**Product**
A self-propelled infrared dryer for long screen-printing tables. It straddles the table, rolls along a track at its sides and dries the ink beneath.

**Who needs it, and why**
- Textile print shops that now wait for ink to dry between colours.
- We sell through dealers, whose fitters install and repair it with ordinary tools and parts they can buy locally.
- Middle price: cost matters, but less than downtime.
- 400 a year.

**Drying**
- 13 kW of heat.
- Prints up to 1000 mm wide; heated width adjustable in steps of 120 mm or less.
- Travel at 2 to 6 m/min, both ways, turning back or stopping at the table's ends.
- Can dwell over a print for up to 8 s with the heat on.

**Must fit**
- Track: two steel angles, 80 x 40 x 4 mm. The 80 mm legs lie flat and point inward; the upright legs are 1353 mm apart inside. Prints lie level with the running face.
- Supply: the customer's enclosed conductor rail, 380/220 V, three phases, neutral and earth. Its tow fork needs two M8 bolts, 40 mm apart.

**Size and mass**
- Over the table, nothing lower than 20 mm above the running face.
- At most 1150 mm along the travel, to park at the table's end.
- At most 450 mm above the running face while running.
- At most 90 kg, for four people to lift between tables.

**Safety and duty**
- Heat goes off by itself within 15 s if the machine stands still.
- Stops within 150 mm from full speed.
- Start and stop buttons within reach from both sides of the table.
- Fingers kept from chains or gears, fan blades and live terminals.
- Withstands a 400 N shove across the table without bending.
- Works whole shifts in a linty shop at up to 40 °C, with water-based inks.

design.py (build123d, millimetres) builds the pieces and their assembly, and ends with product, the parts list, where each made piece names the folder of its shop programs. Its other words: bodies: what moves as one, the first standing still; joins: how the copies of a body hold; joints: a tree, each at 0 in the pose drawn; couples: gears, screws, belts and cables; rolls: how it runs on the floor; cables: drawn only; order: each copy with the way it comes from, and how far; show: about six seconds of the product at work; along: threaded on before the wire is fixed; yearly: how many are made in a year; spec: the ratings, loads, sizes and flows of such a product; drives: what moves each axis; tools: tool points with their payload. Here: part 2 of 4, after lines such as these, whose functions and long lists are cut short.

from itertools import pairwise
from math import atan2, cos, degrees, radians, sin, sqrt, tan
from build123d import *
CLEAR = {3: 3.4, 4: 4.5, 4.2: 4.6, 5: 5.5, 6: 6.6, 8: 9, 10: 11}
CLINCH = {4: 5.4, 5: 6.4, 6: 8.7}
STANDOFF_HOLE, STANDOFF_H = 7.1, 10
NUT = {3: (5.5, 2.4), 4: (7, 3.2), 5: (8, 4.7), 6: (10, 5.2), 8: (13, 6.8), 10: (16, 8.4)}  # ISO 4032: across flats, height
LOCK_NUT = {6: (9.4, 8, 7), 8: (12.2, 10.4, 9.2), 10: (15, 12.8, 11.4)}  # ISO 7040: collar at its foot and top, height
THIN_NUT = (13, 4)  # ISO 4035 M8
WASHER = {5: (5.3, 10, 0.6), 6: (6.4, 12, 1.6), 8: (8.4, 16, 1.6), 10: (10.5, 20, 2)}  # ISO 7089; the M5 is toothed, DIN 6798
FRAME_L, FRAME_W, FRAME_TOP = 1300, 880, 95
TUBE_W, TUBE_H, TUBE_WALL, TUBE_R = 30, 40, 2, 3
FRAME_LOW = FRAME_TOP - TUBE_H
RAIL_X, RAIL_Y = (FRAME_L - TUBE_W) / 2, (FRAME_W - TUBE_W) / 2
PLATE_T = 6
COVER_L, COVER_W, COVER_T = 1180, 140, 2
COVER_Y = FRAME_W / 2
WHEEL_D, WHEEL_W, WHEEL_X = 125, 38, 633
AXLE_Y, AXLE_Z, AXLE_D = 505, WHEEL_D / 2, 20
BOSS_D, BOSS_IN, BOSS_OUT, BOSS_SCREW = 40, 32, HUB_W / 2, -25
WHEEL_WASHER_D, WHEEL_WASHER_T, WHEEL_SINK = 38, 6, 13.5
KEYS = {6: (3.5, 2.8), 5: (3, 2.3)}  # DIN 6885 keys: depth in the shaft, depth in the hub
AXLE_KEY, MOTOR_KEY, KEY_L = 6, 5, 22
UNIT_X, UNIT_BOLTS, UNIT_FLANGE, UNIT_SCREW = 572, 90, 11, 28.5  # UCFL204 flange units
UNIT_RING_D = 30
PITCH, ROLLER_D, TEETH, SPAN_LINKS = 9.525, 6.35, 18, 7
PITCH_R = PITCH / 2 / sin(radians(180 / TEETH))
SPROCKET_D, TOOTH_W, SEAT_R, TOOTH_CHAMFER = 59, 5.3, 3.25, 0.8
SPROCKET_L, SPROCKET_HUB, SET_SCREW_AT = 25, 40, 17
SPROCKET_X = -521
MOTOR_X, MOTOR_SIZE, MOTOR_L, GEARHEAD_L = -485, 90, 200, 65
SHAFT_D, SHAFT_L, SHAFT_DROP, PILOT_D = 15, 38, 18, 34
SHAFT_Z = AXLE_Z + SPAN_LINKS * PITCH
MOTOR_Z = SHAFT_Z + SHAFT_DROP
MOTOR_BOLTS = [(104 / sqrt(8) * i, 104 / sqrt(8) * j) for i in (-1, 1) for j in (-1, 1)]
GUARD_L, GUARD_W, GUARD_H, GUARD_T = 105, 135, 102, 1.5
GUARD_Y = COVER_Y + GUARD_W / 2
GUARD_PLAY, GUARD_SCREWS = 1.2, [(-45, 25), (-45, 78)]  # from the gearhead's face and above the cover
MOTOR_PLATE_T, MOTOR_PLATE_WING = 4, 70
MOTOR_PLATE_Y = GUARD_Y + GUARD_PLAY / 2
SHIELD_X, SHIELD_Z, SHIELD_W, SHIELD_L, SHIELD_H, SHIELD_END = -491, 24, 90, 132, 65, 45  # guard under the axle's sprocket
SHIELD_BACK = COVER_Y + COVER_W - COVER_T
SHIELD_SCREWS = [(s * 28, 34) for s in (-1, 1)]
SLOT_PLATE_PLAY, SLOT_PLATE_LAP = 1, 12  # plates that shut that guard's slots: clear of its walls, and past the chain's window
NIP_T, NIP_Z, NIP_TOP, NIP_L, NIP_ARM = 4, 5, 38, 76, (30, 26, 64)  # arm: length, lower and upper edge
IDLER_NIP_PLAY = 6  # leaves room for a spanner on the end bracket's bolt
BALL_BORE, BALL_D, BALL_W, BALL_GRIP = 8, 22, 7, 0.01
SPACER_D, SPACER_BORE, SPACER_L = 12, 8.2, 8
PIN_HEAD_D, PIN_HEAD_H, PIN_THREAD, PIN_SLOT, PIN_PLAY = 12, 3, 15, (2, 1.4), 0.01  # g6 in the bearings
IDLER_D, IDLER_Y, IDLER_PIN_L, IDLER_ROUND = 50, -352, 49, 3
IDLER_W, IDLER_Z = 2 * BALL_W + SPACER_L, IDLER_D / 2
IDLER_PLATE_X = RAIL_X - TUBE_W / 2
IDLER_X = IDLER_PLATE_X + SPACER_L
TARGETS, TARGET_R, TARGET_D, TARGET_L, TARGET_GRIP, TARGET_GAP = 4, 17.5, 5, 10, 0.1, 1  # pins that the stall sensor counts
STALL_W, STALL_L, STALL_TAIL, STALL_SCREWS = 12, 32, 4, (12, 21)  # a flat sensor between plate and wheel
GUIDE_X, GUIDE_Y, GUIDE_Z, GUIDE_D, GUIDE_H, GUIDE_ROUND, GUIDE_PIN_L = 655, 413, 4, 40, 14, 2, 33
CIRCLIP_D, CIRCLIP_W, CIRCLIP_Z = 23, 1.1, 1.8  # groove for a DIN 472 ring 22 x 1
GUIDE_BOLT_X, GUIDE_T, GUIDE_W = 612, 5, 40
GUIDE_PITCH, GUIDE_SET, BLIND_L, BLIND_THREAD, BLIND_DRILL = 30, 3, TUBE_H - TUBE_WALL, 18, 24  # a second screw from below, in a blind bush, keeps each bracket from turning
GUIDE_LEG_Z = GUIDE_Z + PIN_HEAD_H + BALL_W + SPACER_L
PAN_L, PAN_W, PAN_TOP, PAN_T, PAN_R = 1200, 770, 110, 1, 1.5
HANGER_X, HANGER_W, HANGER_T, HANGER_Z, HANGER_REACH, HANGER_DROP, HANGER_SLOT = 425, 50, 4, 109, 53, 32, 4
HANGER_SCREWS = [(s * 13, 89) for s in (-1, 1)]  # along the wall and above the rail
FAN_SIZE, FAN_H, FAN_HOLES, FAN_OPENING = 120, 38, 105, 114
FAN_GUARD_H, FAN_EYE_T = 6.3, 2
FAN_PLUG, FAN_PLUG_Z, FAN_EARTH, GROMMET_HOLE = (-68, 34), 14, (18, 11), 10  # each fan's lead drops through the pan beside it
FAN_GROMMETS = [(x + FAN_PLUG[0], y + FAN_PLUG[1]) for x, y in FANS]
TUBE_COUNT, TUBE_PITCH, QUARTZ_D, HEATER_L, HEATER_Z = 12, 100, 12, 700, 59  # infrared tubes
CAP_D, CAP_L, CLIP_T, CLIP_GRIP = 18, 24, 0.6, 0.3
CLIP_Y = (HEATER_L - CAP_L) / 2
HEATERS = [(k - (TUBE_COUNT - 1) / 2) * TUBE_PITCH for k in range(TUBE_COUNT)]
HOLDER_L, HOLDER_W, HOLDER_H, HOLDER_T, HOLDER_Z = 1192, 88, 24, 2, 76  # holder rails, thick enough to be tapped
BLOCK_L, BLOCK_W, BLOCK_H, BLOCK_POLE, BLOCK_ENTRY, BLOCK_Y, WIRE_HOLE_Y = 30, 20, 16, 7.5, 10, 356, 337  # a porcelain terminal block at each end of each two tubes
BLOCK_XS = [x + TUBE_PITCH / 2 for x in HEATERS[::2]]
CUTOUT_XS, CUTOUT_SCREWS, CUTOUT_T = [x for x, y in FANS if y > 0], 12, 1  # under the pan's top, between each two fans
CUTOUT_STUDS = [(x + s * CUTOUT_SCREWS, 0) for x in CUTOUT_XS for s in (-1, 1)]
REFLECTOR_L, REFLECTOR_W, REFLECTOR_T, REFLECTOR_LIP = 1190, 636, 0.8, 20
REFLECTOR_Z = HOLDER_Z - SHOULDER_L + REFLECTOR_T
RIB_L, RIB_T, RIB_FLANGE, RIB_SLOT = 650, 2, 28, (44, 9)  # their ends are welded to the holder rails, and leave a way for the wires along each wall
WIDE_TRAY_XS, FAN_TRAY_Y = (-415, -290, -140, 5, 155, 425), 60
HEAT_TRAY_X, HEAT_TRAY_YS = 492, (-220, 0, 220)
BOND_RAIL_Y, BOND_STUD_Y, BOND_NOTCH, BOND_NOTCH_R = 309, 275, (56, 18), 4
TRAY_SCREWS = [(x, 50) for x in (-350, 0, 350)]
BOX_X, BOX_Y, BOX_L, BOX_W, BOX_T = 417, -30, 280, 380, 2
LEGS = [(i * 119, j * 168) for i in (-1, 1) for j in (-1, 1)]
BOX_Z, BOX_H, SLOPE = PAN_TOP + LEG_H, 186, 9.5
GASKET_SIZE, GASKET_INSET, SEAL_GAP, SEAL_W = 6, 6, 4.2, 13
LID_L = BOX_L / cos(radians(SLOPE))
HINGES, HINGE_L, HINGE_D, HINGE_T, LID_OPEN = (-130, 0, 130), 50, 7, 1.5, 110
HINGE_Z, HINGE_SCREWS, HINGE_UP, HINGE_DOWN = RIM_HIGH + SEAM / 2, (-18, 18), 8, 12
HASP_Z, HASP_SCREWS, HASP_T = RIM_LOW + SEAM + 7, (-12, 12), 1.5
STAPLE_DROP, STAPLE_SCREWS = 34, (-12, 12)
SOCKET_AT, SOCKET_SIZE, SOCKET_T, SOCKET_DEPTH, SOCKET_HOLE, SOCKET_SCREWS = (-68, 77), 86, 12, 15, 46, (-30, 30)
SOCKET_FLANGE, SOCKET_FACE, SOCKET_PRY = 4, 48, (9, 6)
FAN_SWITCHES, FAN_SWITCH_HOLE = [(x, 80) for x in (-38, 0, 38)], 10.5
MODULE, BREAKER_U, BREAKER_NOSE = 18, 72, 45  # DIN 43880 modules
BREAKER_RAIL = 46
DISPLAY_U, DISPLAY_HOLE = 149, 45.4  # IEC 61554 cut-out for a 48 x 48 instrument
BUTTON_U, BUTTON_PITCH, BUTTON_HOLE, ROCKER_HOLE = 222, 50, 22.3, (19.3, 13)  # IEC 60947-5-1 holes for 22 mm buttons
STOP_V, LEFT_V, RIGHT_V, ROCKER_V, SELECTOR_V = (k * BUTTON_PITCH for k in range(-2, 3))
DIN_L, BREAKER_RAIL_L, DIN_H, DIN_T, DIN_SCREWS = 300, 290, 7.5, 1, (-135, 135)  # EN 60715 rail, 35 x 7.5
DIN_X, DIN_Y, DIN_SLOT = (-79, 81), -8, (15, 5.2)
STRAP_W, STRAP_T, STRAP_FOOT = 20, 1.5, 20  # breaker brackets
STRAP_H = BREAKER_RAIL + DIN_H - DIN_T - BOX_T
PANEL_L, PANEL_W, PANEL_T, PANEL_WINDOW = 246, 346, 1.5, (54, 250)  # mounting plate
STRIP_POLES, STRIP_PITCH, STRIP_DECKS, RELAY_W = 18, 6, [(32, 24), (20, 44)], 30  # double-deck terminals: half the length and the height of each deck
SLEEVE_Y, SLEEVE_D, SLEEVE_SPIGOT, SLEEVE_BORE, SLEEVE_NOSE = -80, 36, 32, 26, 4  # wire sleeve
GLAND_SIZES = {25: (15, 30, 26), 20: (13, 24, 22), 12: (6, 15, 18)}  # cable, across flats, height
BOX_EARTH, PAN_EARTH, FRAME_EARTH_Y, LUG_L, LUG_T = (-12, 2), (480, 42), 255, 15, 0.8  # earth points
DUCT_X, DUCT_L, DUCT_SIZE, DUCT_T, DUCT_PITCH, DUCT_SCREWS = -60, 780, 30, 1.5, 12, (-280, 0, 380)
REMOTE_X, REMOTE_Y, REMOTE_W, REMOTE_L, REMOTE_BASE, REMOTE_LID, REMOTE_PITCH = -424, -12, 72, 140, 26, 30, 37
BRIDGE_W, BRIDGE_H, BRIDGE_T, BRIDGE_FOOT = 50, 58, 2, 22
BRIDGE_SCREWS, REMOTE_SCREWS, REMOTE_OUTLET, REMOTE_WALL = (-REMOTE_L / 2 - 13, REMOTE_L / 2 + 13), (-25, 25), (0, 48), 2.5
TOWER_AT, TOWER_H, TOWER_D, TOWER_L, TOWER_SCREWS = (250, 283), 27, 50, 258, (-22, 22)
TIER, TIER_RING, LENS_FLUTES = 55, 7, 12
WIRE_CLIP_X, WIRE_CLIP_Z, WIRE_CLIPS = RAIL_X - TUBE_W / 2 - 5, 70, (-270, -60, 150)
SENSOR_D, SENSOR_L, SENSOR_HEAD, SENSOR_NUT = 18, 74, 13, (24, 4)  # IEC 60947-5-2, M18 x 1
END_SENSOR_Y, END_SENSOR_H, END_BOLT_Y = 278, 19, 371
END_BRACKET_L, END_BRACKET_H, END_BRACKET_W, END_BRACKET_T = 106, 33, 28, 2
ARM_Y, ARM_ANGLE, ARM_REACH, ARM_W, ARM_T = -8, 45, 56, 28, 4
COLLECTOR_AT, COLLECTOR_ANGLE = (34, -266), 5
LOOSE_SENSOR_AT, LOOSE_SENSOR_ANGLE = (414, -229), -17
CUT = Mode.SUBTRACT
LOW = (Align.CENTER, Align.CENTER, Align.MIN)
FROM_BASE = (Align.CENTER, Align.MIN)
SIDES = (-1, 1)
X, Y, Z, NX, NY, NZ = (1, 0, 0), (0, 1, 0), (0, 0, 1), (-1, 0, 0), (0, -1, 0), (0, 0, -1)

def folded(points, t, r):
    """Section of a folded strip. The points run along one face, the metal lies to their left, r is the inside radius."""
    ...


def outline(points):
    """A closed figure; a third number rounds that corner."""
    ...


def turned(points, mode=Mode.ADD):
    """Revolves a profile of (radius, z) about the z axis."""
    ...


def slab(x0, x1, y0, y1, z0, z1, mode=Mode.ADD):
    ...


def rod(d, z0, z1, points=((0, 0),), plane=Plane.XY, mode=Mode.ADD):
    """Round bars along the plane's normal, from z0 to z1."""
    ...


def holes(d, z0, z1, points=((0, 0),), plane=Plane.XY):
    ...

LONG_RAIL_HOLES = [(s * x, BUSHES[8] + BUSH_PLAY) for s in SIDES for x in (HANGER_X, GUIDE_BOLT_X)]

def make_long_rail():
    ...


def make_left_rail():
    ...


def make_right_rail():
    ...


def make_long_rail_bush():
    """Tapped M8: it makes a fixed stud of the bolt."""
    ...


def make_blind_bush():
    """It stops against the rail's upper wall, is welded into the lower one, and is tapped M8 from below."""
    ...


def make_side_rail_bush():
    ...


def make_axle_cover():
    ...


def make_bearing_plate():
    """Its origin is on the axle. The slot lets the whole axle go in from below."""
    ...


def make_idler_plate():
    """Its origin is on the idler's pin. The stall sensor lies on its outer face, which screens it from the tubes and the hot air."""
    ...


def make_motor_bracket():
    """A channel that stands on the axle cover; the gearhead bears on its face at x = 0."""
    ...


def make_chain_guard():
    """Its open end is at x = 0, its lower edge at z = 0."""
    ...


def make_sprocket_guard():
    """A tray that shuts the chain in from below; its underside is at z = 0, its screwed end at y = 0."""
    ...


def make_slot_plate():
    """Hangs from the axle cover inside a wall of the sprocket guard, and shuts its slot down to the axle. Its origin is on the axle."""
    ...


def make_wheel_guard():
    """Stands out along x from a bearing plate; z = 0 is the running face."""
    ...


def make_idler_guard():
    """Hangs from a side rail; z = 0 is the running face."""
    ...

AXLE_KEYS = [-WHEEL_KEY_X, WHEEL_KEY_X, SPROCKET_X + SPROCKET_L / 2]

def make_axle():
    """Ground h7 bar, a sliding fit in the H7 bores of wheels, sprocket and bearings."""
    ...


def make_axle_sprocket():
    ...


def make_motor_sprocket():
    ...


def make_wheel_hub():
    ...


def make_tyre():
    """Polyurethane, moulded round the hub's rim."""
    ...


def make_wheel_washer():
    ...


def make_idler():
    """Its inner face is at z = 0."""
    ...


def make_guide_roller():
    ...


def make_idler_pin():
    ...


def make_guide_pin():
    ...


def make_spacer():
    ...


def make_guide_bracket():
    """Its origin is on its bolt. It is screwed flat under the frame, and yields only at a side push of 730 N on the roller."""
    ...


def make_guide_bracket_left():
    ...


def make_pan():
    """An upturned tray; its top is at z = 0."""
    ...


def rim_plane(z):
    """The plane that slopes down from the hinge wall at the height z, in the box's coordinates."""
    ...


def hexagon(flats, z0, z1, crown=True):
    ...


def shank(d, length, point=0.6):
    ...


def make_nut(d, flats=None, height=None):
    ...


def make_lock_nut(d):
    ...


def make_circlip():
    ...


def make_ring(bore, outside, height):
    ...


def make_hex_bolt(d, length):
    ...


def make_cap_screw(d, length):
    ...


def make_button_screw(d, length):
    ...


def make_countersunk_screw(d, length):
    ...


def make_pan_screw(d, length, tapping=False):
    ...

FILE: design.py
def make_threaded_rod(d, length):
    with BuildPart() as part:
        shank(d, length)
    return part.part


def make_set_screw(d, length):
    with BuildPart() as part:
        shank(d, length)
        add(hexagon(3, -2.4, 0, False), mode=CUT)
    return part.part


def make_clinch_nut(d):
    outside, high = {4: (7.9, 2), 5: (8.7, 2), 6: (11, 4)}[d]
    with BuildPart() as part:
        rod(outside, 0, high)
        rod(CLINCH[d], -0.9, 0)
        holes(d, -0.9, high)
    return part.part


def make_dowel(d, length):
    with BuildPart() as part:
        rod(d, 0, length)
        chamfer(part.edges().filter_by(GeomType.CIRCLE), 0.5)
    return part.part


def make_key(size):
    """DIN 6885 A, along z, its underside at x = 0."""
    with BuildPart() as part:
        with BuildSketch(Plane.YZ):
            SlotOverall(KEY_L, size, rotation=90)
        extrude(amount=size)
    return part.part


def make_gland(size):
    cable, flats, high = GLAND_SIZES[size]
    with BuildPart() as part:
        rod(size, -8, high * 0.4)
        add(hexagon(flats, 0, 4))
        add(hexagon(flats, high * 0.3, high * 0.7))
        turned([(0, high * 0.7), (flats / 2 - 0.5, high * 0.7), (flats / 2 - 0.5, high, 3), (0, high)])
        holes(cable + 0.4, -8, high)
    return part.part


def make_lug():
    with BuildPart() as part:
        rod(9.5, 0, LUG_T)
        slab(0, LUG_L, -2.2, 2.2, 0, LUG_T)
        slab(7, LUG_L, -2.2, 2.2, 0, 4)
        holes(5.3, 0, LUG_T)
    return part.part


def make_stud(d, length):
    with BuildPart() as part:
        turned([(0, 0), (d / 2, 0), (d / 2, length - 0.6), (d / 2 - 0.6, length), (0, length)])
    return part.part


def make_grommet(d, t):
    with BuildPart() as part:
        r = d / 2
        turned([(r - 2, -1.5), (r + 2, -1.5), (r + 2, 0), (r, 0), (r, t), (r + 2, t), (r + 2, t + 1.5), (r - 2, t + 1.5)])
    return part.part


def make_slot_grommet():
    with BuildPart() as part:
        for grow, z0, z1, mode in ((3, -1, 0, Mode.ADD), (0, 0, RIB_T, Mode.ADD), (3, RIB_T, RIB_T + 1, Mode.ADD), (-2, -1, RIB_T + 1, CUT)):
            with BuildSketch(Plane.XY.offset(z0)):
                SlotOverall(*(size + grow for size in RIB_SLOT))
            extrude(amount=z1 - z0, mode=mode)
    return part.part


def make_wire_clip():
    """Its pad sticks at z = 0; the cable runs along x, 5 above."""
    with BuildPart() as part:
        slab(-7, 7, -7, 7, 0, 1.5)
        slab(-3, 3, -2, 2, 0, 4)
        rod(6, -3, 3, [(0, 5)], Plane.YZ)
        holes(3.4, -3, 3, [(0, 5)], Plane.YZ)
    return part.part


# ---- Bought units


def make_flange_housing():
    """UCFL204; its mounting face is at z = 0."""
    with BuildPart() as part:
        with BuildSketch() as flange:
            Circle(30)
            with GridLocations(UNIT_BOLTS, 0, 2, 1):
                Circle(11.5)
            add(outline([(49.7, 10.5), (12.3, 27.3), (-12.3, 27.3), (-49.7, 10.5), (-49.7, -10.5), (-12.3, -27.3), (12.3, -27.3), (49.7, -10.5)]))
        extrude(flange.sketch, UNIT_FLANGE)
        turned([(0, UNIT_FLANGE), (29, UNIT_FLANGE), (28, 24, 3), (0, 24)])
        holes(UNIT_RING_D + 0.1, 0, 24)
        holes(38.1, 10.95, 19.05)
        holes(12, 0, UNIT_FLANGE, [(s * UNIT_BOLTS / 2, 0) for s in SIDES])
    return part.part


def make_flange_ring():
    with BuildPart() as part:
        rod(UNIT_RING_D, 2.3, 33.3)
        rod(38, 11, 19)
        holes(AXLE_D, 0, 34)
        holes(6, 0, UNIT_RING_D, [(0, UNIT_SCREW)], Plane.YZ)
    return part.part


COWL_SCREWS = [Rot(0, 0, a) * Pos(MOTOR_SIZE / 2, 0, MOTOR_L - 40) * Rot(0, 90, 0) for a in (180, 90, 0)]


def make_gearmotor():
    """Along z from the gearhead's face; y is up."""
    half, cowl = MOTOR_SIZE / 2, MOTOR_L - 62
    with BuildPart() as part:
        for z0, z1, r in ((0, GEARHEAD_L - 0.5, 7), (GEARHEAD_L + 0.5, GEARHEAD_L + 12, 7), (cowl, MOTOR_L, 24)):
            with BuildSketch(Plane.XY.offset(z0)):
                RectangleRounded(MOTOR_SIZE, MOTOR_SIZE, r)
            extrude(amount=z1 - z0)
        fillet(part.faces().sort_by(Axis.Z)[-1].edges(), 5)
        rod(MOTOR_SIZE - 3, GEARHEAD_L - 1, cowl)
        with BuildSketch(Plane.XY.offset(MOTOR_L)):
            for r in (32, 24, 16):
                Circle(r)
                Circle(r - 4, mode=CUT)
            for a in (45, -45):
                Rectangle(MOTOR_SIZE, 5, rotation=a, mode=CUT)
        extrude(amount=-3, mode=CUT)
        slab(-12, 12, half - 6, half + 15, GEARHEAD_L + 1, GEARHEAD_L + 32)
        rod(PILOT_D, -3, 0, [(0, -SHAFT_DROP)])
        holes(SHAFT_D + 0.1, -3, 20, [(0, -SHAFT_DROP)])
        holes(22.1, 7.95, 14.05, [(0, -SHAFT_DROP)])
        holes(6, 0, 16, MOTOR_BOLTS)
        with Locations(*COWL_SCREWS):
            Hole(2, 11)
    return part.part


def make_motor_shaft():
    with BuildPart() as part:
        rod(SHAFT_D, -SHAFT_L, 19.5)
        chamfer(part.edges().sort_by(Axis.Z)[0], 0.5)
        rod(22, 8, 14)
        with Locations((SHAFT_D / 2 - KEYS[MOTOR_KEY][0], 0, SPROCKET_X + SPROCKET_L / 2 - MOTOR_X)):
            add(make_key(MOTOR_KEY), mode=CUT)
    return part.part


def make_chain():
    """06B has straight side plates. Its origin is on the axle, in the teeth's middle plane."""
    span, half = SPAN_LINKS * PITCH, TEETH // 2
    arc = [(PITCH_R * cos(radians(k * 360 / TEETH)), PITCH_R * sin(radians(k * 360 / TEETH))) for k in range(half + 1)]
    rollers = [*((x, span + y) for x, y in arc), *((x, -y) for x, y in arc), *((s * PITCH_R, k * PITCH) for s in SIDES for k in range(1, SPAN_LINKS))]
    with BuildPart() as part:
        with BuildSketch():
            with Locations((0, span / 2)):
                SlotCenterToCenter(span, 2 * PITCH_R + 8.2, rotation=90)
                SlotCenterToCenter(span, 2 * PITCH_R - 8.2, rotation=90, mode=CUT)
        extrude(amount=5.4, both=True)
        slab(-50, 50, -50, span + 50, -2.86, 2.86, CUT)
        rod(ROLLER_D, -2.86, 2.86, rollers)
        rod(3.3, -6.5, 6.5, rollers)
    return part.part


def make_fan_frame():
    corners = [(i * FAN_HOLES / 2, j * FAN_HOLES / 2) for i in SIDES for j in SIDES]
    with BuildPart() as part:
        for z in (0, FAN_H - 4):
            with BuildSketch(Plane.XY.offset(z)):
                RectangleRounded(FAN_SIZE, FAN_SIZE, 6)
            extrude(amount=4)
        rod(FAN_SIZE - 1, 0, FAN_H)
        slab(FAN_PLUG[0] - 5, -45, FAN_PLUG[1] - 7, FAN_PLUG[1] + 7, FAN_PLUG_Z, FAN_PLUG_Z + 12)
        rod(7, -61, -52, [FAN_EARTH], Plane.YZ)
        holes(FAN_OPENING + 1, 0, FAN_H)
        with BuildSketch():
            Circle(27)
            for a in (0, 90):
                Rectangle(FAN_SIZE - 3, 6, rotation=a)
        extrude(amount=5)
        rod(14, 5, 24)
        rod(18, 12, 18)
        holes(4.4, 0, FAN_H, corners)
    return part.part


def make_impeller():
    with BuildPart() as part:
        blade = Solid.extrude_linear_with_rotation(outline([(24, -1.5), (56, -2.5), (56, 2.5), (24, 1.5)]).face(), (0, 0, 0), (0, 0, 26), 55)
        with Locations((0, 0, 8)), PolarLocations(0, 5):
            add(blade)
        turned([(0, 6), (26, 6), (26, 35, 3), (0, 35)])
        holes(14.1, 6, 24.5)
        holes(18.1, 11.95, 18.05)
    return part.part


def make_fan_guard():
    corner, wire = FAN_HOLES / sqrt(2), 0.8
    top = FAN_GUARD_H - 2 * wire + 0.3
    with BuildPart() as part:
        half = [(corner - 3, 0), (corner - 3, FAN_EYE_T), (corner - 7, FAN_EYE_T), (corner - 13, top)]
        under = [(corner - 14, top - FAN_EYE_T), (corner - 8, 0)]
        spoke = outline([*under, *half, *((-x, z) for x, z in half[::-1]), *((-x, z) for x, z in under[::-1])])
        for a in (45, -45):
            extrude(Plane.XZ.rotated((0, 0, a)) * spoke, 1, both=True)
        with BuildSketch(Plane.XZ):
            with Locations(*((r, FAN_GUARD_H - wire) for r in range(10, 59, 8))):
                Circle(wire)
        revolve(axis=Axis.Z)
        eyes = [(i * FAN_HOLES / 2, j * FAN_HOLES / 2) for i in SIDES for j in SIDES]
        rod(9, 0, FAN_EYE_T, eyes)
        holes(4.4, 0, FAN_EYE_T, eyes)
    return part.part


def make_quartz_tube():
    return make_ring(QUARTZ_D - 2.4, QUARTZ_D, HEATER_L - 2 * CAP_L)


def make_tube_element():
    """The carbon element between its two ceramic caps."""
    inner = HEATER_L - 2 * CAP_L
    with BuildPart() as part:
        rod(6, 0, inner)
        rod(QUARTZ_D - 2.4, 0, 10)
        rod(QUARTZ_D - 2.4, inner - 10, inner)
        rod(CAP_D, -CAP_L, 0)
        rod(CAP_D, inner, inner + CAP_L)
    return part.part


def make_tube_clip():
    """Its back is at z = 0, and it hangs down round a cap that lies along y."""
    r, drop = CAP_D / 2, HOLDER_Z - HEATER_Z
    with BuildPart() as part:
        with BuildSketch(Plane.XZ):
            with Locations((0, -drop)):
                Circle(r - CLIP_GRIP + CLIP_T)
            Rectangle(11 + 2 * CLIP_T, drop, align=(Align.CENTER, Align.MAX))
            with Locations((0, -drop)):
                Circle(r - CLIP_GRIP, mode=CUT)
                Rectangle(11, drop - CLIP_T, align=FROM_BASE, mode=CUT)
            with Locations((0, -drop - 5)):
                Rectangle(2 * CAP_D, r, align=(Align.CENTER, Align.MAX), mode=CUT)
        extrude(amount=6, both=True)
        holes(CLEAR[4], -CLIP_T, 0)
    return part.part


def make_tube_terminal():
    """Its sole is at z = 0; the wires go in along y, and the clamp screws lie at the foot of the four wells."""
    with BuildPart() as part:
        Box(BLOCK_L, BLOCK_W, BLOCK_H, align=LOW)
        fillet(part.edges().filter_by(Axis.Z), 2)
        holes(CLEAR[4], 0, BLOCK_H)
        holes(5, BLOCK_H - 3, BLOCK_H, [(i * BLOCK_POLE, j * BLOCK_W / 4) for i in SIDES for j in SIDES])
        for s in SIDES:
            holes(4, s * BLOCK_W / 2, s * (BLOCK_W / 2 - 3), [(i * BLOCK_POLE, BLOCK_ENTRY) for i in SIDES], Plane.XZ)
    return part.part


def make_cutout():
    with BuildPart() as part:
        with BuildSketch():
            SlotCenterToCenter(2 * CUTOUT_SCREWS, 9)
        extrude(amount=CUTOUT_T)
        rod(16, 0, 11)
        for s in SIDES:
            slab(s * 2, s * 7, 5, 12, 9, 10)
        holes(CLEAR[3], 0, CUTOUT_T, [(s * CUTOUT_SCREWS, 0) for s in SIDES])
    return part.part


def make_duct(length, screws, gaps=()):
    """Slotted wiring duct along x; gaps are fingers broken out of its far wall."""
    half, top = DUCT_SIZE / 2, DUCT_SIZE - DUCT_T
    wall = [(half, 0), (half, top - 5), (half - 1.6, top - 4), (half - 1.6, top - 2), (half - 1, top - 2), (half - 1.6, top), (half - 3, top), (half - 3, top - 5), (half - DUCT_T, top - 6), (half - DUCT_T, DUCT_T)]
    with BuildPart() as part:
        extrude(Plane.YZ * outline([*wall, *((-y, z) for y, z in wall[::-1])]), length / 2, both=True)
        with BuildSketch(Plane.XZ):
            with Locations((0, 15)), GridLocations(DUCT_PITCH, 0, length // DUCT_PITCH - 1, 1):
                Rectangle(5, 16)
        extrude(amount=half, both=True, mode=CUT)
        for x0, x1 in gaps:
            slab(x0, x1, 0, half, DUCT_T + 0.5, top - 7, CUT)
        holes(CLEAR[4.2], 0, DUCT_T, [(x, 0) for x in screws])
    return part.part


def make_duct_cover(length):
    half, top = DUCT_SIZE / 2, DUCT_SIZE - DUCT_T
    side = [(half + 0.3, DUCT_SIZE), (half + 0.3, top - 3.8), (half - 0.9, top - 3.8), (half - 1.5, top - 2.1), (half - 0.9, top - 2.1), (half - 0.9, top)]
    with BuildPart() as part:
        extrude(Plane.YZ * outline([*side, *((-y, z) for y, z in side[::-1])]), length / 2, both=True)
    return part.part


def make_din_rail(length):
    with BuildPart() as part:
        extrude(Plane.XZ * folded([(17.5, 0), (12.5, 0), (12.5, DIN_T - DIN_H), (-12.5, DIN_T - DIN_H), (-12.5, 0), (-17.5, 0)], DIN_T, 0.4), length / 2, both=True)
        with BuildSketch():
            with Locations(*((0, y) for y in DIN_SCREWS)):
                SlotOverall(*DIN_SLOT, rotation=90)
        extrude(amount=-DIN_H, mode=CUT)
    return part.part


def din_device(width, steps, poles, screw_x):
    """A device that clips on a DIN rail along y. steps: half its length and the height up to there, from the outside in."""
    side, z = [(steps[0][0], -4)], -4
    for half, high in steps:
        side += [(half, z), (half, high)] if z > -4 else [(half, high)]
        z = high
    with BuildPart() as part:
        extrude(Plane.XZ * outline([*side, *((-x, z) for x, z in side[::-1])]), width / 2, both=True)
        slab(-17.5, 17.5, -width, width, -DIN_T, 0, CUT)
        slab(-16.8, 16.8, -width, width, -4, 0, CUT)
        pitch = width / poles
        holes(min(6, pitch - 2), steps[0][1] - 3, steps[0][1], [(s * screw_x, (k - (poles - 1) / 2) * pitch) for s in SIDES for k in range(poles)])
    return part.part


BREAKER_TOP = BREAKER_RAIL + 17


def make_breaker(poles=1):
    return din_device(poles * MODULE - 0.2, [(40, BREAKER_RAIL - BOX_T - 0.8), (BREAKER_NOSE / 2, BREAKER_TOP)], poles, 31)


def make_tube_breaker():
    """With its lamp's window, and the two rivets of its case's nose."""
    with BuildPart() as part:
        add(make_breaker())
        slab(-15, -9, -4, 4, BREAKER_TOP - 0.6, BREAKER_TOP, CUT)
        holes(3, -MODULE, MODULE, [(s * (BREAKER_NOSE / 2 - 6), BREAKER_TOP - 7) for s in SIDES], Plane.XZ)
    return part.part


def make_toggle(poles=1):
    with BuildPart() as part:
        extrude(Plane.XZ * outline([(5, BREAKER_TOP), (17, BREAKER_TOP), (16, BREAKER_TOP + 3), (10, BREAKER_TOP + 4), (7, BREAKER_TOP + 9, 1), (4, BREAKER_TOP + 8, 1)]), poles * MODULE / 2 - 4, both=True)
    return part.part


def make_contactor():
    with BuildPart() as part:
        add(din_device(56, [(41, 58), (22, 80)], 4, 32))
        slab(-7, 7, -6, 6, 77, 80, CUT)
    return part.part


def make_terminal_strip():
    half, high = STRIP_DECKS[1]
    with BuildPart() as part:
        add(din_device(STRIP_POLES * STRIP_PITCH, [*STRIP_DECKS, (6, high + 4)], STRIP_POLES, half + 6))
        with Locations((0, 0, high)), GridLocations(2 * half - 12, STRIP_PITCH, 2, STRIP_POLES):
            Hole(2, 3)
    return part.part


def make_relay_socket():
    return din_device(RELAY_W - 0.5, [(36, 18), (26, 26)], 4, 31)


def make_relay():
    with BuildPart() as part:
        slab(-14, 14, -10.5, 10.5, 26, 61)
        fillet(part.edges().group_by(Axis.Z)[-1], 1.5)
    return part.part


def make_timer(*dials):
    """dials: where they stand along x. A timer of fixed time has none."""
    with BuildPart() as part:
        add(din_device(MODULE - 0.2, [(40, 42), (BREAKER_NOSE / 2, 58)], 2, 31))
        for x in dials:
            rod(9, 58, 61, [(x, 0)])
    return part.part


def make_capacitor():
    with BuildPart() as part:
        slab(-24, 24, 8, 30, 0, 34)
        fillet(part.edges().filter_by(Axis.Z), 3)
        slab(-6, 6, -6, 8, 0, 2)
        holes(CLEAR[4.2], 0, 2)
    return part.part


def make_speed_controller():
    with BuildPart() as part:
        with BuildSketch():
            RectangleRounded(48, 48, 2)
        extrude(amount=7)
        slab(-20, 2, -19, 19, 6.5, 7, CUT)
        with Locations((13, 0, 7)), GridLocations(0, 10, 1, 4):
            Box(8, 7, 0.8, align=LOW)
        slab(-22.4, 22.4, -22.4, 22.4, -72, 0)
    return part.part


def make_controller_display():
    with BuildPart() as part:
        slab(-20, 2, -19, 19, 6.5, 7)
    return part.part


def make_controller_clip():
    with BuildPart() as part:
        slab(-26, 26, -26, 26, -12, 0)
        slab(-22.4, 22.4, -22.4, 22.4, -12, 0, CUT)
    return part.part


def make_button_bezel():
    with BuildPart() as part:
        turned([(0, -16), (11, -16), (11, 0), (14.5, 0), (14.5, 10, 1.5), (11.5, 10), (11.5, 6), (0, 6)])
    return part.part


def make_button_cap():
    with BuildPart() as part:
        turned([(0, 6), (11.4, 6), (11.4, 12, 1.5), (0, 12.5)])
    return part.part


def make_mushroom():
    with BuildPart() as part:
        turned([(0, 6), (11.4, 6), (11.4, 16), (20, 18), (20, 26, 3), (8, 29, 20), (0, 29)])
    return part.part


def make_selector_knob():
    with BuildPart() as part:
        turned([(0, 6), (11.4, 6), (11.4, 10), (14, 10.5), (13, 15), (0, 15)])
        extrude(Plane.XZ * outline([(-13, 14), (13, 14), (12, 27, 3), (-12, 27, 3)]), 3.5, both=True)
    return part.part


def make_contact_block(depth=46):
    """Screws on to a bezel from behind the panel."""
    with BuildPart() as part:
        rod(29, -15, 0)
        slab(-17, 17, -14, 14, -depth, -15)
        holes(22, -15.5, 0)
    return part.part


def make_rocker():
    with BuildPart() as part:
        slab(-10.5, 10.5, -7.5, 7.5, 0, 2)
        slab(-9.5, 9.5, -6.35, 6.35, -11, 0)
        slab(-3.9, 3.9, -2.4, 2.4, -17.1, -11)
        extrude(Plane.XZ * outline([(-8.3, 2), (8.3, 2), (8.3, 5.1), (-8.3, 3.1)]), 5, both=True)
    return part.part


def make_fan_switch():
    with BuildPart() as part:
        slab(-16, 16, -16, 16, -26, 0)
        rod(10, 0, 7)
        rod(6, 7, 19)
    return part.part


def make_fan_knob():
    with BuildPart() as part:
        turned([(0, 0), (14, 0), (14, 2), (10, 3), (9, 15, 2), (0, 15)])
        holes(5.96, 0, 11)  # tight on the switch's shaft
        slab(-1.5, 1.5, 5, 13, 2, 13)
    return part.part


def make_socket():
    """Five-hole 10 A socket; its back bears at z = 0, y is up."""
    with BuildPart() as part:
        with BuildSketch():
            Rectangle(SOCKET_SIZE - 4, SOCKET_SIZE - 4)
        extrude(amount=SOCKET_FLANGE)
        with Locations(*((0, s * (SOCKET_SIZE / 2 - 2)) for s in SIDES)):
            Box(22, 1.4, 1.5, align=LOW, mode=CUT)
        Box(SOCKET_FACE, SOCKET_FACE, SOCKET_T, align=LOW)
        with BuildSketch():
            RectangleRounded(SOCKET_HOLE - 1, SOCKET_HOLE - 1, 3)
        extrude(amount=-SOCKET_DEPTH)
        with BuildSketch(Plane.XY.offset(SOCKET_T)):
            with Locations((0, 15)), GridLocations(15, 0, 2, 1):
                Circle(2.8)
                Rectangle(2.4, 8)
            with Locations((0, -5)):
                Rectangle(2.4, 8)
            for s in SIDES:
                with Locations((s * 7, -18)):
                    Rectangle(2.4, 8, rotation=s * 30)
        extrude(amount=-18, mode=CUT)
        holes(CLEAR[4], 0, SOCKET_FLANGE, [(x, 0) for x in SOCKET_SCREWS])
    return part.part


def make_socket_cover():
    """Clips on over the fixing screws, and is prised off at the notch in its top edge."""
    with BuildPart() as part:
        with BuildSketch():
            RectangleRounded(SOCKET_SIZE, SOCKET_SIZE, 3)
        extrude(amount=SOCKET_T)
        fillet(part.edges().group_by(Axis.Z)[-1], 1.5)
        Box(SOCKET_SIZE - 4, SOCKET_SIZE - 4, SOCKET_T - 2, align=LOW, mode=CUT)
        Box(SOCKET_FACE, SOCKET_FACE, SOCKET_T, align=LOW, mode=CUT)
        for s in SIDES:
            wall = s * (SOCKET_SIZE / 2 - 2)
            extrude(Plane.YZ * outline([(wall, 0), (wall - s * 0.5, 1.5), (wall, 1.5)]), 10, both=True)
        slab(-SOCKET_PRY[0] / 2, SOCKET_PRY[0] / 2, SOCKET_SIZE / 2 - 1, SOCKET_SIZE / 2, 0, SOCKET_PRY[1], CUT)
    return part.part


def make_gasket():
    with BuildPart() as part:
        with BuildSketch():
            with Locations((LID_L / 2, 0)):
                for inset, mode in ((GASKET_INSET, Mode.ADD), (GASKET_INSET + GASKET_SIZE, CUT)):
                    Rectangle(LID_L - 2 * inset, BOX_W - 2 * inset, mode=mode)
        extrude(amount=GASKET_SIZE)
    return part.part


def make_hinge_leaf(moving):
    """Its pin lies along y through the origin; the wall is at x = HINGE_D / 2."""
    r, half, middle = HINGE_D / 2, HINGE_L / 2, HINGE_L / 5
    with BuildPart() as part:
        if moving:
            slab(r - HINGE_T, r, -half, half, r + 0.2, HINGE_UP + 5)
            slab(r - HINGE_T, r, -middle, middle, 0, r + 1)
            rod(HINGE_D, -middle, middle, plane=Plane.XZ)
            stop = outline([(-1, 0), (r - HINGE_T, 0), (r - HINGE_T, -7), (-1, -7)]).rotate(Axis.Z, -LID_OPEN)
            extrude(Plane.XZ * stop, middle - 1, both=True)
            holes(4.1, -half, half, plane=Plane.XZ)
        else:
            slab(r - HINGE_T, r, -half, half, -HINGE_DOWN - 7, -r - 0.2)
            for s in SIDES:
                slab(r - HINGE_T, r, s * (middle + 0.1), s * half, -r - 1, 0)
                rod(HINGE_D, s * (middle + 0.1), s * half, plane=Plane.XZ)
            rod(4, -half, half, plane=Plane.XZ)
        holes(CLEAR[4], 0, r, [(y, HINGE_UP if moving else -HINGE_DOWN) for y in HINGE_SCREWS], Plane.YZ)
    return part.part


HASP_PIN = 5.5


def make_hasp_base():
    """On the lid's skirt at x = 0."""
    with BuildPart() as part:
        slab(0, HASP_T, -17, 17, -5, 5)
        for s in SIDES:
            slab(0, HASP_PIN, s * 4.1, s * 7, -2.5, 2.5)
            rod(5, s * 4.1, s * 7, [(HASP_PIN, 0)], Plane.XZ)
        rod(2.5, -7, 7, [(HASP_PIN, 0)], Plane.XZ)
        holes(CLEAR[3], 0, HASP_T, [(y, 0) for y in HASP_SCREWS], Plane.YZ)
    return part.part


def make_hasp():
    with BuildPart() as part:
        extrude(Plane.YZ.offset(HASP_PIN - 0.5) * outline([(4, 0), (4, -9), (15, -12, 3), (15, -54, 6), (-15, -54, 6), (-15, -12, 3), (-4, -9), (-4, 0)]), HASP_T, dir=X)
        rod(6, -4, 4, [(HASP_PIN, 0)], Plane.XZ)
        holes(2.6, -4, 4, [(HASP_PIN, 0)], Plane.XZ)
        slab(0, 10, -2.5, 2.5, -STAPLE_DROP - 7.6, -STAPLE_DROP + 8, CUT)
    return part.part


def make_staple():
    with BuildPart() as part:
        slab(0, HASP_T, -11, 11, -17, 17)
        extrude(Plane.XZ * outline([(0, -7.4), (7, -7.4), (18, -3, 3), (18, 7, 6), (0, 7)]), 1.5, both=True)  # its ramp draws the lid down
        holes(6, -2, 2, [(11.5, 1)], Plane.XZ)
        with BuildSketch(Plane.YZ):
            with Locations(*((0, z) for z in STAPLE_SCREWS)):
                SlotCenterToCenter(2, CLEAR[3], rotation=90)  # sets how far the hasp holds the lid down
        extrude(amount=HASP_T, mode=CUT)
    return part.part


REMOTE_BUTTONS = [(0, k * REMOTE_PITCH) for k in (-1, 0, 1)]
REMOTE_CORNERS = [(i * (REMOTE_W / 2 - 7), j * (REMOTE_L / 2 - 7)) for i in SIDES for j in SIDES]


def make_remote_base():
    with BuildPart() as part:
        with BuildSketch():
            RectangleRounded(REMOTE_W, REMOTE_L, 5)
        extrude(amount=REMOTE_BASE)
        with Locations((0, 0, REMOTE_WALL)):
            Box(REMOTE_W - 2 * REMOTE_WALL, REMOTE_L - 2 * REMOTE_WALL, REMOTE_BASE, align=LOW, mode=CUT)
        holes(CLEAR[4], 0, REMOTE_WALL, [(0, y) for y in REMOTE_SCREWS])
        holes(12.4, 0, REMOTE_WALL, [REMOTE_OUTLET])
    return part.part


def make_remote_lid():
    with BuildPart() as part:
        with BuildSketch():
            RectangleRounded(REMOTE_W, REMOTE_L, 5)
        extrude(amount=REMOTE_LID)
        fillet(part.edges().group_by(Axis.Z)[-1], 2.5)
        Box(REMOTE_W - 2 * REMOTE_WALL, REMOTE_L - 2 * REMOTE_WALL, REMOTE_LID - REMOTE_WALL, align=LOW, mode=CUT)
        holes(BUTTON_HOLE, 0, REMOTE_LID, REMOTE_BUTTONS)
        holes(7, REMOTE_LID - 1.5, REMOTE_LID, REMOTE_CORNERS)
    return part.part


def make_tower_base():
    """Folding foot; the pivot lies along y, TOWER_H above its sole."""
    with BuildPart() as part:
        with BuildSketch():
            RectangleRounded(44, 60, 8)
        extrude(amount=4)
        for s in SIDES:
            extrude(Plane.XZ.offset(s * 8.05) * outline([(-14, 4), (14, 4), (11, TOWER_H + 11, 9), (-11, TOWER_H + 11, 9)]), 5, dir=(0, -s, 0))
        rod(6, -15, 15, [(0, TOWER_H)], Plane.XZ)
        holes(CLEAR[5], 0, 4, [(0, y) for y in TOWER_SCREWS])
    return part.part


TIERS = [TOWER_L - k * (TIER + TIER_RING) for k in (1, 2)]


def make_tower_body():
    """Along z from the pivot: pole, buzzer housing, and the core with the ring between the lenses."""
    r = TOWER_D / 2
    with BuildPart() as part:
        rod(20, -8, 8, plane=Plane.XZ)
        slab(-8, 8, -8, 8, 0, 22)
        turned([(0, 20), (9, 20), (9, 80), (r, 90), (r, TIERS[1]), (0, TIERS[1])])
        rod(TOWER_D - 6, TIERS[1], TOWER_L - 1)
        rod(TOWER_D, TIERS[0] - TIER_RING, TIERS[0])
        turned([(0, TOWER_L - TIER_RING), (r, TOWER_L - TIER_RING), (r, TOWER_L, 4), (0, TOWER_L)])
        holes(6.1, -8, 8, plane=Plane.XZ)
    return part.part


def make_tower_lens():
    with BuildPart() as part:
        with BuildSketch():
            Circle((TOWER_D - 1) / 2)
            Circle((TOWER_D - 6) / 2, mode=CUT)
            with PolarLocations(TOWER_D / 2 + 1.6, LENS_FLUTES):
                Circle(3, mode=CUT)
        extrude(amount=TIER)
    return part.part

def make_sensor():
    """Its sensing face is at z = 0, and it runs back along -z."""
    with BuildPart() as part:
        rod(SENSOR_D, -SENSOR_L + 10, -SENSOR_HEAD)
        turned([(0, -SENSOR_L), (4, -SENSOR_L), (7.5, 4 - SENSOR_L), (7.5, 10 - SENSOR_L), (0, 10 - SENSOR_L)])
    return part.part


def make_sensor_head():
    with BuildPart() as part:
        turned([(0, -SENSOR_HEAD), (8.5, -SENSOR_HEAD), (8.5, 0, 1), (0, 0)])
    return part.part


def make_stall_sensor():
    """Its back is at z = 0, its sensing spot over the origin, and its lead leaves along +x."""
    half = STALL_W / 2
    with BuildPart() as part:
        slab(-half, half, -half, half, 0, SPACER_L - TARGET_GAP)
        slab(half, STALL_L - half, -half, half, 0, STALL_TAIL)
        holes(CLEAR[3], 0, STALL_TAIL, [(x, 0) for x in STALL_SCREWS])
    return part.part


COLLECTOR_ROLLERS = [(s * 76, -33) for s in SIDES]
COLLECTOR_WHEELS = [(s * 80, 0) for s in SIDES]
COLLECTOR_BRUSHES = [(-42, -10, 34), (40, 14, 34), (52, -22, -4), (-42, -8, -4), (46, 6, -4)]  # one to a conductor


def make_collector():
    """It lies on its side at z = 0: the trolley toward -y, the terminal box toward +y."""
    with BuildPart() as part:
        extrude(outline([(-70, -30), (70, -30), (70, -23), (82, -23, 3), (82, 14, 3), (72, 24), (-72, 24), (-82, 14, 3), (-82, -23, 3), (-70, -23)]), 34)
        slab(-46, 46, 24, 36, 6, 28)
        with BuildSketch():
            with Locations((0, 61)):
                RectangleRounded(110, 54, 5)
        extrude(amount=45)
        fillet(part.edges().group_by(Axis.Z)[-1], 3)
        with BuildSketch(Plane.XY.offset(30)):
            with Locations((0, 61)):
                RectangleRounded(114, 58, 7)
        extrude(amount=3)
        holes(5, 43, 45, [(i * 46, 61 + j * 19) for i in SIDES for j in SIDES])
        holes(5, 32, 34, [(-62, 8), (-10, -14), (22, -14), (62, 8)])
        slab(-15, 15, -30, -22, 12, 22, CUT)
        for x, y in COLLECTOR_WHEELS:
            slab(x - 14, x + 14, y - 5, y + 5, 3, 31, CUT)
        for x, y in COLLECTOR_ROLLERS:
            holes(21, 23, 36, [(x, 17)], Plane.XZ)
    return part.part


def make_collector_wheel(d):
    with BuildPart() as part:
        rod(d, -5, 5, plane=Plane.XZ)
        fillet(part.edges().filter_by(GeomType.CIRCLE), 2.5)
    return part.part


def make_collector_brush():
    with BuildPart() as part:
        slab(-15, 15, -4, 4, 0, 4)
    return part.part


# ---- Places


def at(point, way=Z):
    """A place whose z axis points that way."""
    return Location(Plane(point, x_dir=Y if way[0] else X, z_dir=way))


def up(places, z):
    return [p * Pos(0, 0, z) for p in places]


def flip(places, z=0):
    return [p * Pos(0, 0, z) * Rot(180, 0, 0) for p in places]


HALF_TURNS = [Rot(0, 0, 0), Rot(0, 0, 180)]
CORNERS = [(i, j) for j in SIDES for i in SIDES]
AXLE = at((0, AXLE_Y, AXLE_Z), X)
SHAFT = at((0, AXLE_Y, SHAFT_Z), X)
MOTOR = at((MOTOR_X, AXLE_Y, MOTOR_Z), X)
WHEELS = [at((s * WHEEL_X, AXLE_Y, AXLE_Z), (s, 0, 0)) for s in SIDES]
UNITS = [at((s * UNIT_X, AXLE_Y, AXLE_Z), (-s, 0, 0)) for s in SIDES]
UNIT_HOLES = [p * Pos(s * UNIT_BOLTS / 2, 0) for p in UNITS for s in SIDES]
MOTOR_HOLES = flip([MOTOR * Pos(*p) for p in MOTOR_BOLTS], -MOTOR_PLATE_T)
IDLERS = [at((s * IDLER_X, IDLER_Y, IDLER_Z), (s, 0, 0)) for s in SIDES]
IDLER_BEARINGS = [p * Pos(0, 0, z) for p in IDLERS for z in (0, IDLER_W - BALL_W)]
STALL = at((IDLER_PLATE_X, IDLER_Y, IDLER_Z + TARGET_R), X)
SHIELD_HOLES = [at((SHIELD_X + x, SHIELD_BACK, SHIELD_Z + z), Y) for x, z in SHIELD_SCREWS]
SLOT_PLATE_X = SHIELD_W / 2 - COVER_T - SLOT_PLATE_PLAY
SLOT_PLATES = [AXLE * Pos(0, 0, x) for x in (SHIELD_X - SLOT_PLATE_X, SHIELD_X + SLOT_PLATE_X - COVER_T)]
WHEEL_GUARDS = [Pos(i * (UNIT_X + PLATE_T), AXLE_Y + j * (AXLE_Y - COVER_Y - NIP_T / 2), 0) * Rot(0, 0, 90 - 90 * i) for i in SIDES for j in SIDES]
IDLER_GUARDS = [Pos(i * (IDLER_X + IDLER_W / 2), IDLER_Y + j * (IDLER_D / 2 + IDLER_NIP_PLAY + NIP_T / 2), 0) for i in SIDES for j in SIDES]
GUIDES = [Pos(i * GUIDE_X, j * GUIDE_Y, GUIDE_Z) for i, j in CORNERS]
GUIDE_BOLTS = [Pos(i * GUIDE_BOLT_X, j * RAIL_Y, FRAME_LOW) * Rot(0, 0, 90 - 90 * i) for i, j in CORNERS]
GUIDE_SCREWS = [p * Pos(-GUIDE_PITCH, 0) for p in GUIDE_BOLTS]
PAN = Pos(0, 0, PAN_TOP)
HANGERS = [turn * Pos(s * HANGER_X, PAN_W / 2, 0) for turn in HALF_TURNS for s in SIDES]
HANGER_HOLES = [p * at((x, 0, z), Y) for p in HANGERS for x, z in HANGER_SCREWS]
JACKS = [p * Pos(0, RAIL_Y - PAN_W / 2) for p in HANGERS]
CLIPS = [Pos(x, s * CLIP_Y, HOLDER_Z) for s in SIDES for x in HEATERS]
TUBE_TERMINALS = flip([Pos(x, s * BLOCK_Y, HOLDER_Z) for s in SIDES for x in BLOCK_XS])
CUTOUTS = flip([PAN * Pos(x, 0) for x in CUTOUT_XS], -PAN_T)
CUTOUT_PINS = flip([PAN * Pos(*p) for p in CUTOUT_STUDS])
WIDE_TRAYS = [PAN * Pos(x, BOX_Y + SLEEVE_Y, -PAN_T) for x in WIDE_TRAY_XS]
NARROW_TRAYS = [*(PAN * Pos(x, FAN_TRAY_Y, -PAN_T) * Rot(0, 0, 90) for x, y in FAN_GROMMETS if y > 0), *(PAN * Pos(HEAT_TRAY_X, y, -PAN_T) * Rot(0, 0, -90) for y in HEAT_TRAY_YS)]
BOND_POINTS = flip([Pos(0, BOND_STUD_Y, REFLECTOR_Z - REFLECTOR_T), Pos(0, BOND_RAIL_Y, HOLDER_Z)])
BOND_LUGS = up(BOND_POINTS, WASHER[5][2])
TRAY_HOLES = [turn * at((x, PAN_W / 2, z), Y) for turn in HALF_TURNS for x, z in TRAY_SCREWS]
BRIDGE = Pos(REMOTE_X, REMOTE_Y, PAN_TOP)
REMOTE = BRIDGE * Pos(0, 0, BRIDGE_H)
REMOTE_HEADS = [REMOTE * Pos(*p, REMOTE_BASE + REMOTE_LID) for p in REMOTE_BUTTONS]
TOWER_FOOT = Pos(*TOWER_AT, PAN_TOP)
TOWER = TOWER_FOOT * Pos(0, 0, TOWER_H) * Rot(0, -90, 0)
TOWER_HOLES = [TOWER_FOOT * Pos(0, y) for y in TOWER_SCREWS]
REMOTE_HOLES = [REMOTE * Pos(0, y) for y in REMOTE_SCREWS]
PAN_M5 = [*(BRIDGE * Pos(0, y) for y in BRIDGE_SCREWS), PAN * Pos(*PAN_EARTH)]
BOX = Pos(BOX_X, BOX_Y, BOX_Z)
BOX_LEGS = [Pos(BOX_X + x, BOX_Y + y, PAN_TOP) for x, y in LEGS]
PANEL = BOX * Pos(0, 0, STANDOFF_H + PANEL_T)
POWER_RAIL, CONTROL_RAIL = (PANEL * Pos(x, DIN_Y, DIN_H) for x in DIN_X)
MAIN_BREAKER, CONTROL_BREAKER, MAIN_CONTACTOR, HEAT_CONTACTOR, POWER_SUPPLY, FAN_TIMER, STANDSTILL_TIMER = (POWER_RAIL * Pos(0, y) for y in (-104, -58, -16, 44, 94, 122, 140))
TERMINALS = CONTROL_RAIL * Pos(0, -96)
RELAYS = [CONTROL_RAIL * Pos(0, RELAY_W * k - 27) for k in range(4)]
TIMERS = [CONTROL_RAIL * Pos(0, 87 + MODULE * k) for k in range(4)]
PAUSE_TIMER, STALL_TIMER, BAKING_TIMER, COAST_TIMER = TIMERS
SOCKET = BOX * at((SOCKET_AT[0], -BOX_W / 2, SOCKET_AT[1]), NY)
SOCKET_HOLES = [SOCKET * Pos(x, 0) for x in SOCKET_SCREWS]
SWITCHES = [BOX * at((x, BOX_W / 2, z), Y) for x, z in FAN_SWITCHES]
LID = BOX * Location(rim_plane(BOX_H))
LID_RAIL = LID * Pos(BREAKER_U, 0, -BREAKER_RAIL)
LID_RAIL_HOLES = [LID_RAIL * Pos(0, y) for y in DIN_SCREWS]
TUBE_BREAKERS = [LID_RAIL * Pos(0, (k - (TUBE_COUNT - 1) / 2) * MODULE) for k in range(TUBE_COUNT)]
DISPLAY = LID * Pos(DISPLAY_U, 0)
STOP, LEFT, RIGHT, ROCKER, SELECTOR = (LID * Pos(BUTTON_U, v) for v in (STOP_V, LEFT_V, RIGHT_V, ROCKER_V, SELECTOR_V))
HINGE_PINS = [BOX * Pos(-BOX_L / 2 - HINGE_D / 2, y, HINGE_Z) for y in HINGES]
HASP = BOX * Pos(BOX_L / 2, 0, HASP_Z)
STAPLE = HASP * Pos(0, 0, -STAPLE_DROP)
END_BRACKETS = [Pos(-RAIL_X, s * END_SENSOR_Y, FRAME_TOP) * Rot(0, 0, 90 - 90 * s) for s in SIDES]
END_EYES = [p * at((0, 0, END_SENSOR_H), Y) for p in END_BRACKETS]
ARM = Pos(RAIL_X, ARM_Y, FRAME_TOP) * Rot(0, 0, ARM_ANGLE)
DROP = ARM * Pos(ARM_REACH, 0)
BRACKET_BOLTS = [*(Pos(-RAIL_X, s * END_BOLT_Y, FRAME_TOP + END_BRACKET_T) for s in SIDES), ARM * Pos(0, 0, ARM_T)]
BRACKET_SEATS = [Pos(p.position.X, p.position.Y, FRAME_LOW) for p in BRACKET_BOLTS]
ON_GUARD = PAN_TOP + FAN_H + FAN_GUARD_H
LOOSE_SENSOR = Pos(*LOOSE_SENSOR_AT, ON_GUARD + SENSOR_NUT[0] / 2) * Rot(0, 0, LOOSE_SENSOR_ANGLE) * at((0, 0, 0), NX)
SENSORS = [*up(END_EYES, END_BRACKET_T + SENSOR_NUT[1] + SENSOR_HEAD + 2), LOOSE_SENSOR]
SENSOR_NUTS = [*(p * Pos(0, 0, z) for p in END_EYES for z in (END_BRACKET_T, -SENSOR_NUT[1])), *(LOOSE_SENSOR * Pos(0, 0, z) for z in (-28, -44))]
EARTH_POINTS = [BOX * Pos(*BOX_EARTH, BOX_T), PAN_M5[-1] * Rot(0, 0, 180), Pos(RAIL_X, FRAME_EARTH_Y, FRAME_LOW) * Rot(0, 180, 0),
                LID * at((BREAKER_U, DIN_SCREWS[1] + STRAP_FOOT / 2 + STRAP_T, -BOX_T - STRAP_H / 2), Y) * Rot(0, 0, 180)]
LUGS = up(EARTH_POINTS, WASHER[5][2])
COLLECTOR = Pos(*COLLECTOR_AT, ON_GUARD) * Rot(0, 0, COLLECTOR_ANGLE)

if __name__ == "__main__":
    nut_5, nut_6, nut_8, thin_nut = make_nut(5), make_nut(6), make_nut(8), make_nut(8, *THIN_NUT)
    lock_6, lock_8, lock_10 = (make_lock_nut(d) for d in LOCK_NUT)
    clinch_4, clinch_5, stud = make_clinch_nut(4), make_clinch_nut(5), make_stud(5, 12)
    toothed, washer_6, washer_8, washer_10 = (make_ring(*WASHER[d]) for d in WASHER)
    inner_ring, outer_ring = make_ring(BALL_BORE, 12.5, BALL_W), make_ring(13.1, BALL_D, BALL_W)
    tapping, screw_3, short_screw = make_pan_screw(4.2, 9.5, True), make_pan_screw(3, 6), make_pan_screw(4, 6)
    screw_4, leg_screw = make_pan_screw(4, 8), make_button_screw(8, 16)
    spacer, bezel, cap, block, key = make_spacer(), make_button_bezel(), make_button_cap(), make_contact_block(), make_key(AXLE_KEY)
    toggle, contactor, fixed_timer, lens = make_toggle(), make_contactor(), make_timer(), make_tower_lens()
    small_gland, small_gland_nut = make_gland(12), make_nut(12, 15, 5)
    w6, w8, n6 = WASHER[6][2], WASHER[8][2], NUT[6][1]

    def each(piece, places):
        return [p * piece for p in places]

    assembly = Compound(children=[
        *each(make_long_rail(), [turn * Pos(0, -RAIL_Y, FRAME_LOW) for turn in HALF_TURNS]),  # Long rail
        Pos(-RAIL_X, 0, FRAME_LOW) * Rot(0, 0, -90) * make_left_rail(),  # Left rail-1
        Pos(RAIL_X, 0, FRAME_LOW) * Rot(0, 0, 90) * make_right_rail(),  # Right rail-1
        *each(make_long_rail_bush(), [turn * Pos(x, -RAIL_Y, FRAME_LOW) for turn in HALF_TURNS for x, _ in LONG_RAIL_HOLES]),  # Long rail bush
        *each(make_blind_bush(), GUIDE_SCREWS),  # Blind bush
        *each(make_side_rail_bush(), BRACKET_SEATS),  # Side rail bush
        Pos(0, COVER_Y, FRAME_TOP) * make_axle_cover(),  # Axle cover-1
        *each(make_bearing_plate(), [AXLE * Pos(0, 0, z) for z in (-UNIT_X - PLATE_T, UNIT_X)]),  # Bearing plate
        *each(make_idler_plate(), [at((x, IDLER_Y, IDLER_Z), X) for x in (-IDLER_PLATE_X, IDLER_PLATE_X - PLATE_T)]),  # Idler plate
        Pos(MOTOR_X, MOTOR_PLATE_Y, FRAME_TOP) * make_motor_bracket(),  # Motor bracket-1
        Pos(MOTOR_X, GUARD_Y, FRAME_TOP) * make_chain_guard(),  # Chain guard-1
        *each(short_screw, [at((MOTOR_X + x, GUARD_Y + GUARD_W / 2, FRAME_TOP + z), Y) for x, z in GUARD_SCREWS]),  # Guard screw
        *each(make_slot_plate(), SLOT_PLATES),  # Slot plate
        *each(make_wheel_guard(), WHEEL_GUARDS),  # Wheel guard
        *each(make_idler_guard(), IDLER_GUARDS),  # Idler guard
        Pos(SHIELD_X, SHIELD_BACK, SHIELD_Z) * make_sprocket_guard(),  # Sprocket guard-1
        *each(clinch_5, flip(SHIELD_HOLES, -COVER_T)),  # Sprocket guard nut
        *each(make_pan_screw(5, 8), up(SHIELD_HOLES, COVER_T)),  # Sprocket guard screw
        AXLE * make_axle(),  # Axle-1
        *each(key, [AXLE * Pos(AXLE_D / 2 - KEYS[AXLE_KEY][0], 0, z) for z in AXLE_KEYS]),  # Axle key
        AXLE * Pos(0, 0, SPROCKET_X) * make_axle_sprocket(),  # Axle sprocket-1
        SHAFT * Pos(0, 0, SPROCKET_X) * make_motor_sprocket(),  # Motor sprocket-1
        *each(make_set_screw(6, 10), [p * at((0, d / 2 + 10, SPROCKET_X + SET_SCREW_AT), Y) for p, d in ((AXLE, AXLE_D), (SHAFT, SHAFT_D))]),  # Sprocket screw
        AXLE * Pos(0, 0, SPROCKET_X + TOOTH_W / 2) * make_chain(),  # Chain-1
        *each(make_flange_housing(), UNITS),  # Flange housing
        *each(make_flange_ring(), UNITS),  # Flange ring
        *each(make_set_screw(6, 6), [p * at((AXLE_D / 2 + 6, 0, UNIT_SCREW), X) for p in UNITS]),  # Ring screw
        *each(make_hex_bolt(10, 35), flip(UNIT_HOLES, -PLATE_T)),  # Flange bolt
        *each(washer_10, up(UNIT_HOLES, UNIT_FLANGE)),  # Flange washer
        *each(lock_10, up(UNIT_HOLES, UNIT_FLANGE + WASHER[10][2])),  # Flange nut
        *each(make_wheel_hub(), WHEELS),  # Wheel hub
        *each(make_tyre(), WHEELS),  # Tyre
        *each(make_set_screw(6, 10), [p * at((0, AXLE_D / 2 + 10, BOSS_SCREW), Y) for p in WHEELS]),  # Hub screw
        *each(make_wheel_washer(), up(WHEELS, BOSS_OUT)),  # Wheel washer
        *each(make_countersunk_screw(6, 20), up(WHEELS, BOSS_OUT + WHEEL_WASHER_T)),  # Wheel screw
        MOTOR * make_gearmotor(),  # Gearmotor-1
        SHAFT * Pos(0, 0, MOTOR_X) * make_motor_shaft(),  # Gearmotor shaft-1
        *each(screw_4, [MOTOR * p for p in COWL_SCREWS]),  # Cowl screw
        SHAFT * Pos(SHAFT_D / 2 - KEYS[MOTOR_KEY][0], 0, SPROCKET_X + SPROCKET_L / 2) * make_key(MOTOR_KEY),  # Motor key-1
        *each(washer_6, MOTOR_HOLES),  # Motor washer
        *each(make_cap_screw(6, 16), up(MOTOR_HOLES, w6)),  # Motor screw
        *each(make_idler(), IDLERS),  # Idler
        *each(make_dowel(TARGET_D, TARGET_L), [IDLERS[1] * p for p in PolarLocations(TARGET_R, TARGETS)]),  # Target pin
        *each(inner_ring, IDLER_BEARINGS),  # Idler inner ring
        *each(outer_ring, IDLER_BEARINGS),  # Idler outer ring
        *each(spacer, [p * Pos(0, 0, z) for p in IDLERS for z in (BALL_W, -SPACER_L)]),  # Idler spacer
        *each(make_idler_pin(), up(IDLERS, IDLER_W)),  # Idler pin
        *each(washer_8, flip(IDLERS, -SPACER_L - PLATE_T)),  # Idler washer
        *each(lock_8, flip(IDLERS, -SPACER_L - PLATE_T - w8)),  # Idler nut
        STALL * make_stall_sensor(),  # Stall sensor-1
        *each(make_pan_screw(3, 8), [STALL * Pos(x, 0, STALL_TAIL) for x in STALL_SCREWS]),  # Stall sensor screw
        *each(make_wire_clip(), [at((RAIL_X - TUBE_W / 2, y, WIRE_CLIP_Z), NX) for y in WIRE_CLIPS]),  # Wire clip
        *each(make_guide_bracket(), [GUIDE_BOLTS[0], GUIDE_BOLTS[3]]),  # Guide bracket
        *each(make_guide_bracket_left(), GUIDE_BOLTS[1:3]),  # Guide bracket left
        *each(make_button_screw(8, 80), up(GUIDE_BOLTS, TUBE_H)),  # Guide bolt
        *each(washer_8, flip(GUIDE_BOLTS + GUIDE_SCREWS, -GUIDE_T)),  # Guide bolt washer
        *each(lock_8, flip(GUIDE_BOLTS, -GUIDE_T - w8)),  # Guide bolt nut
        *each(make_hex_bolt(8, 20), flip(GUIDE_SCREWS, -GUIDE_T - w8)),  # Guide screw
        *each(make_guide_roller(), GUIDES),  # Guide roller
        *each(inner_ring, up(GUIDES, PIN_HEAD_H)),  # Guide inner ring
        *each(outer_ring, up(GUIDES, PIN_HEAD_H)),  # Guide outer ring
        *each(make_circlip(), up(GUIDES, CIRCLIP_Z)),  # Guide circlip
        *each(spacer, up(GUIDES, PIN_HEAD_H + BALL_W)),  # Guide spacer
        *each(make_guide_pin(), flip(GUIDES, PIN_HEAD_H)),  # Guide pin
        *each(washer_8, up(GUIDES, GUIDE_LEG_Z + GUIDE_T - GUIDE_Z)),  # Guide washer
        *each(lock_8, up(GUIDES, GUIDE_LEG_Z + GUIDE_T + w8 - GUIDE_Z)),  # Guide nut
        PAN * make_pan(),  # Pan-1
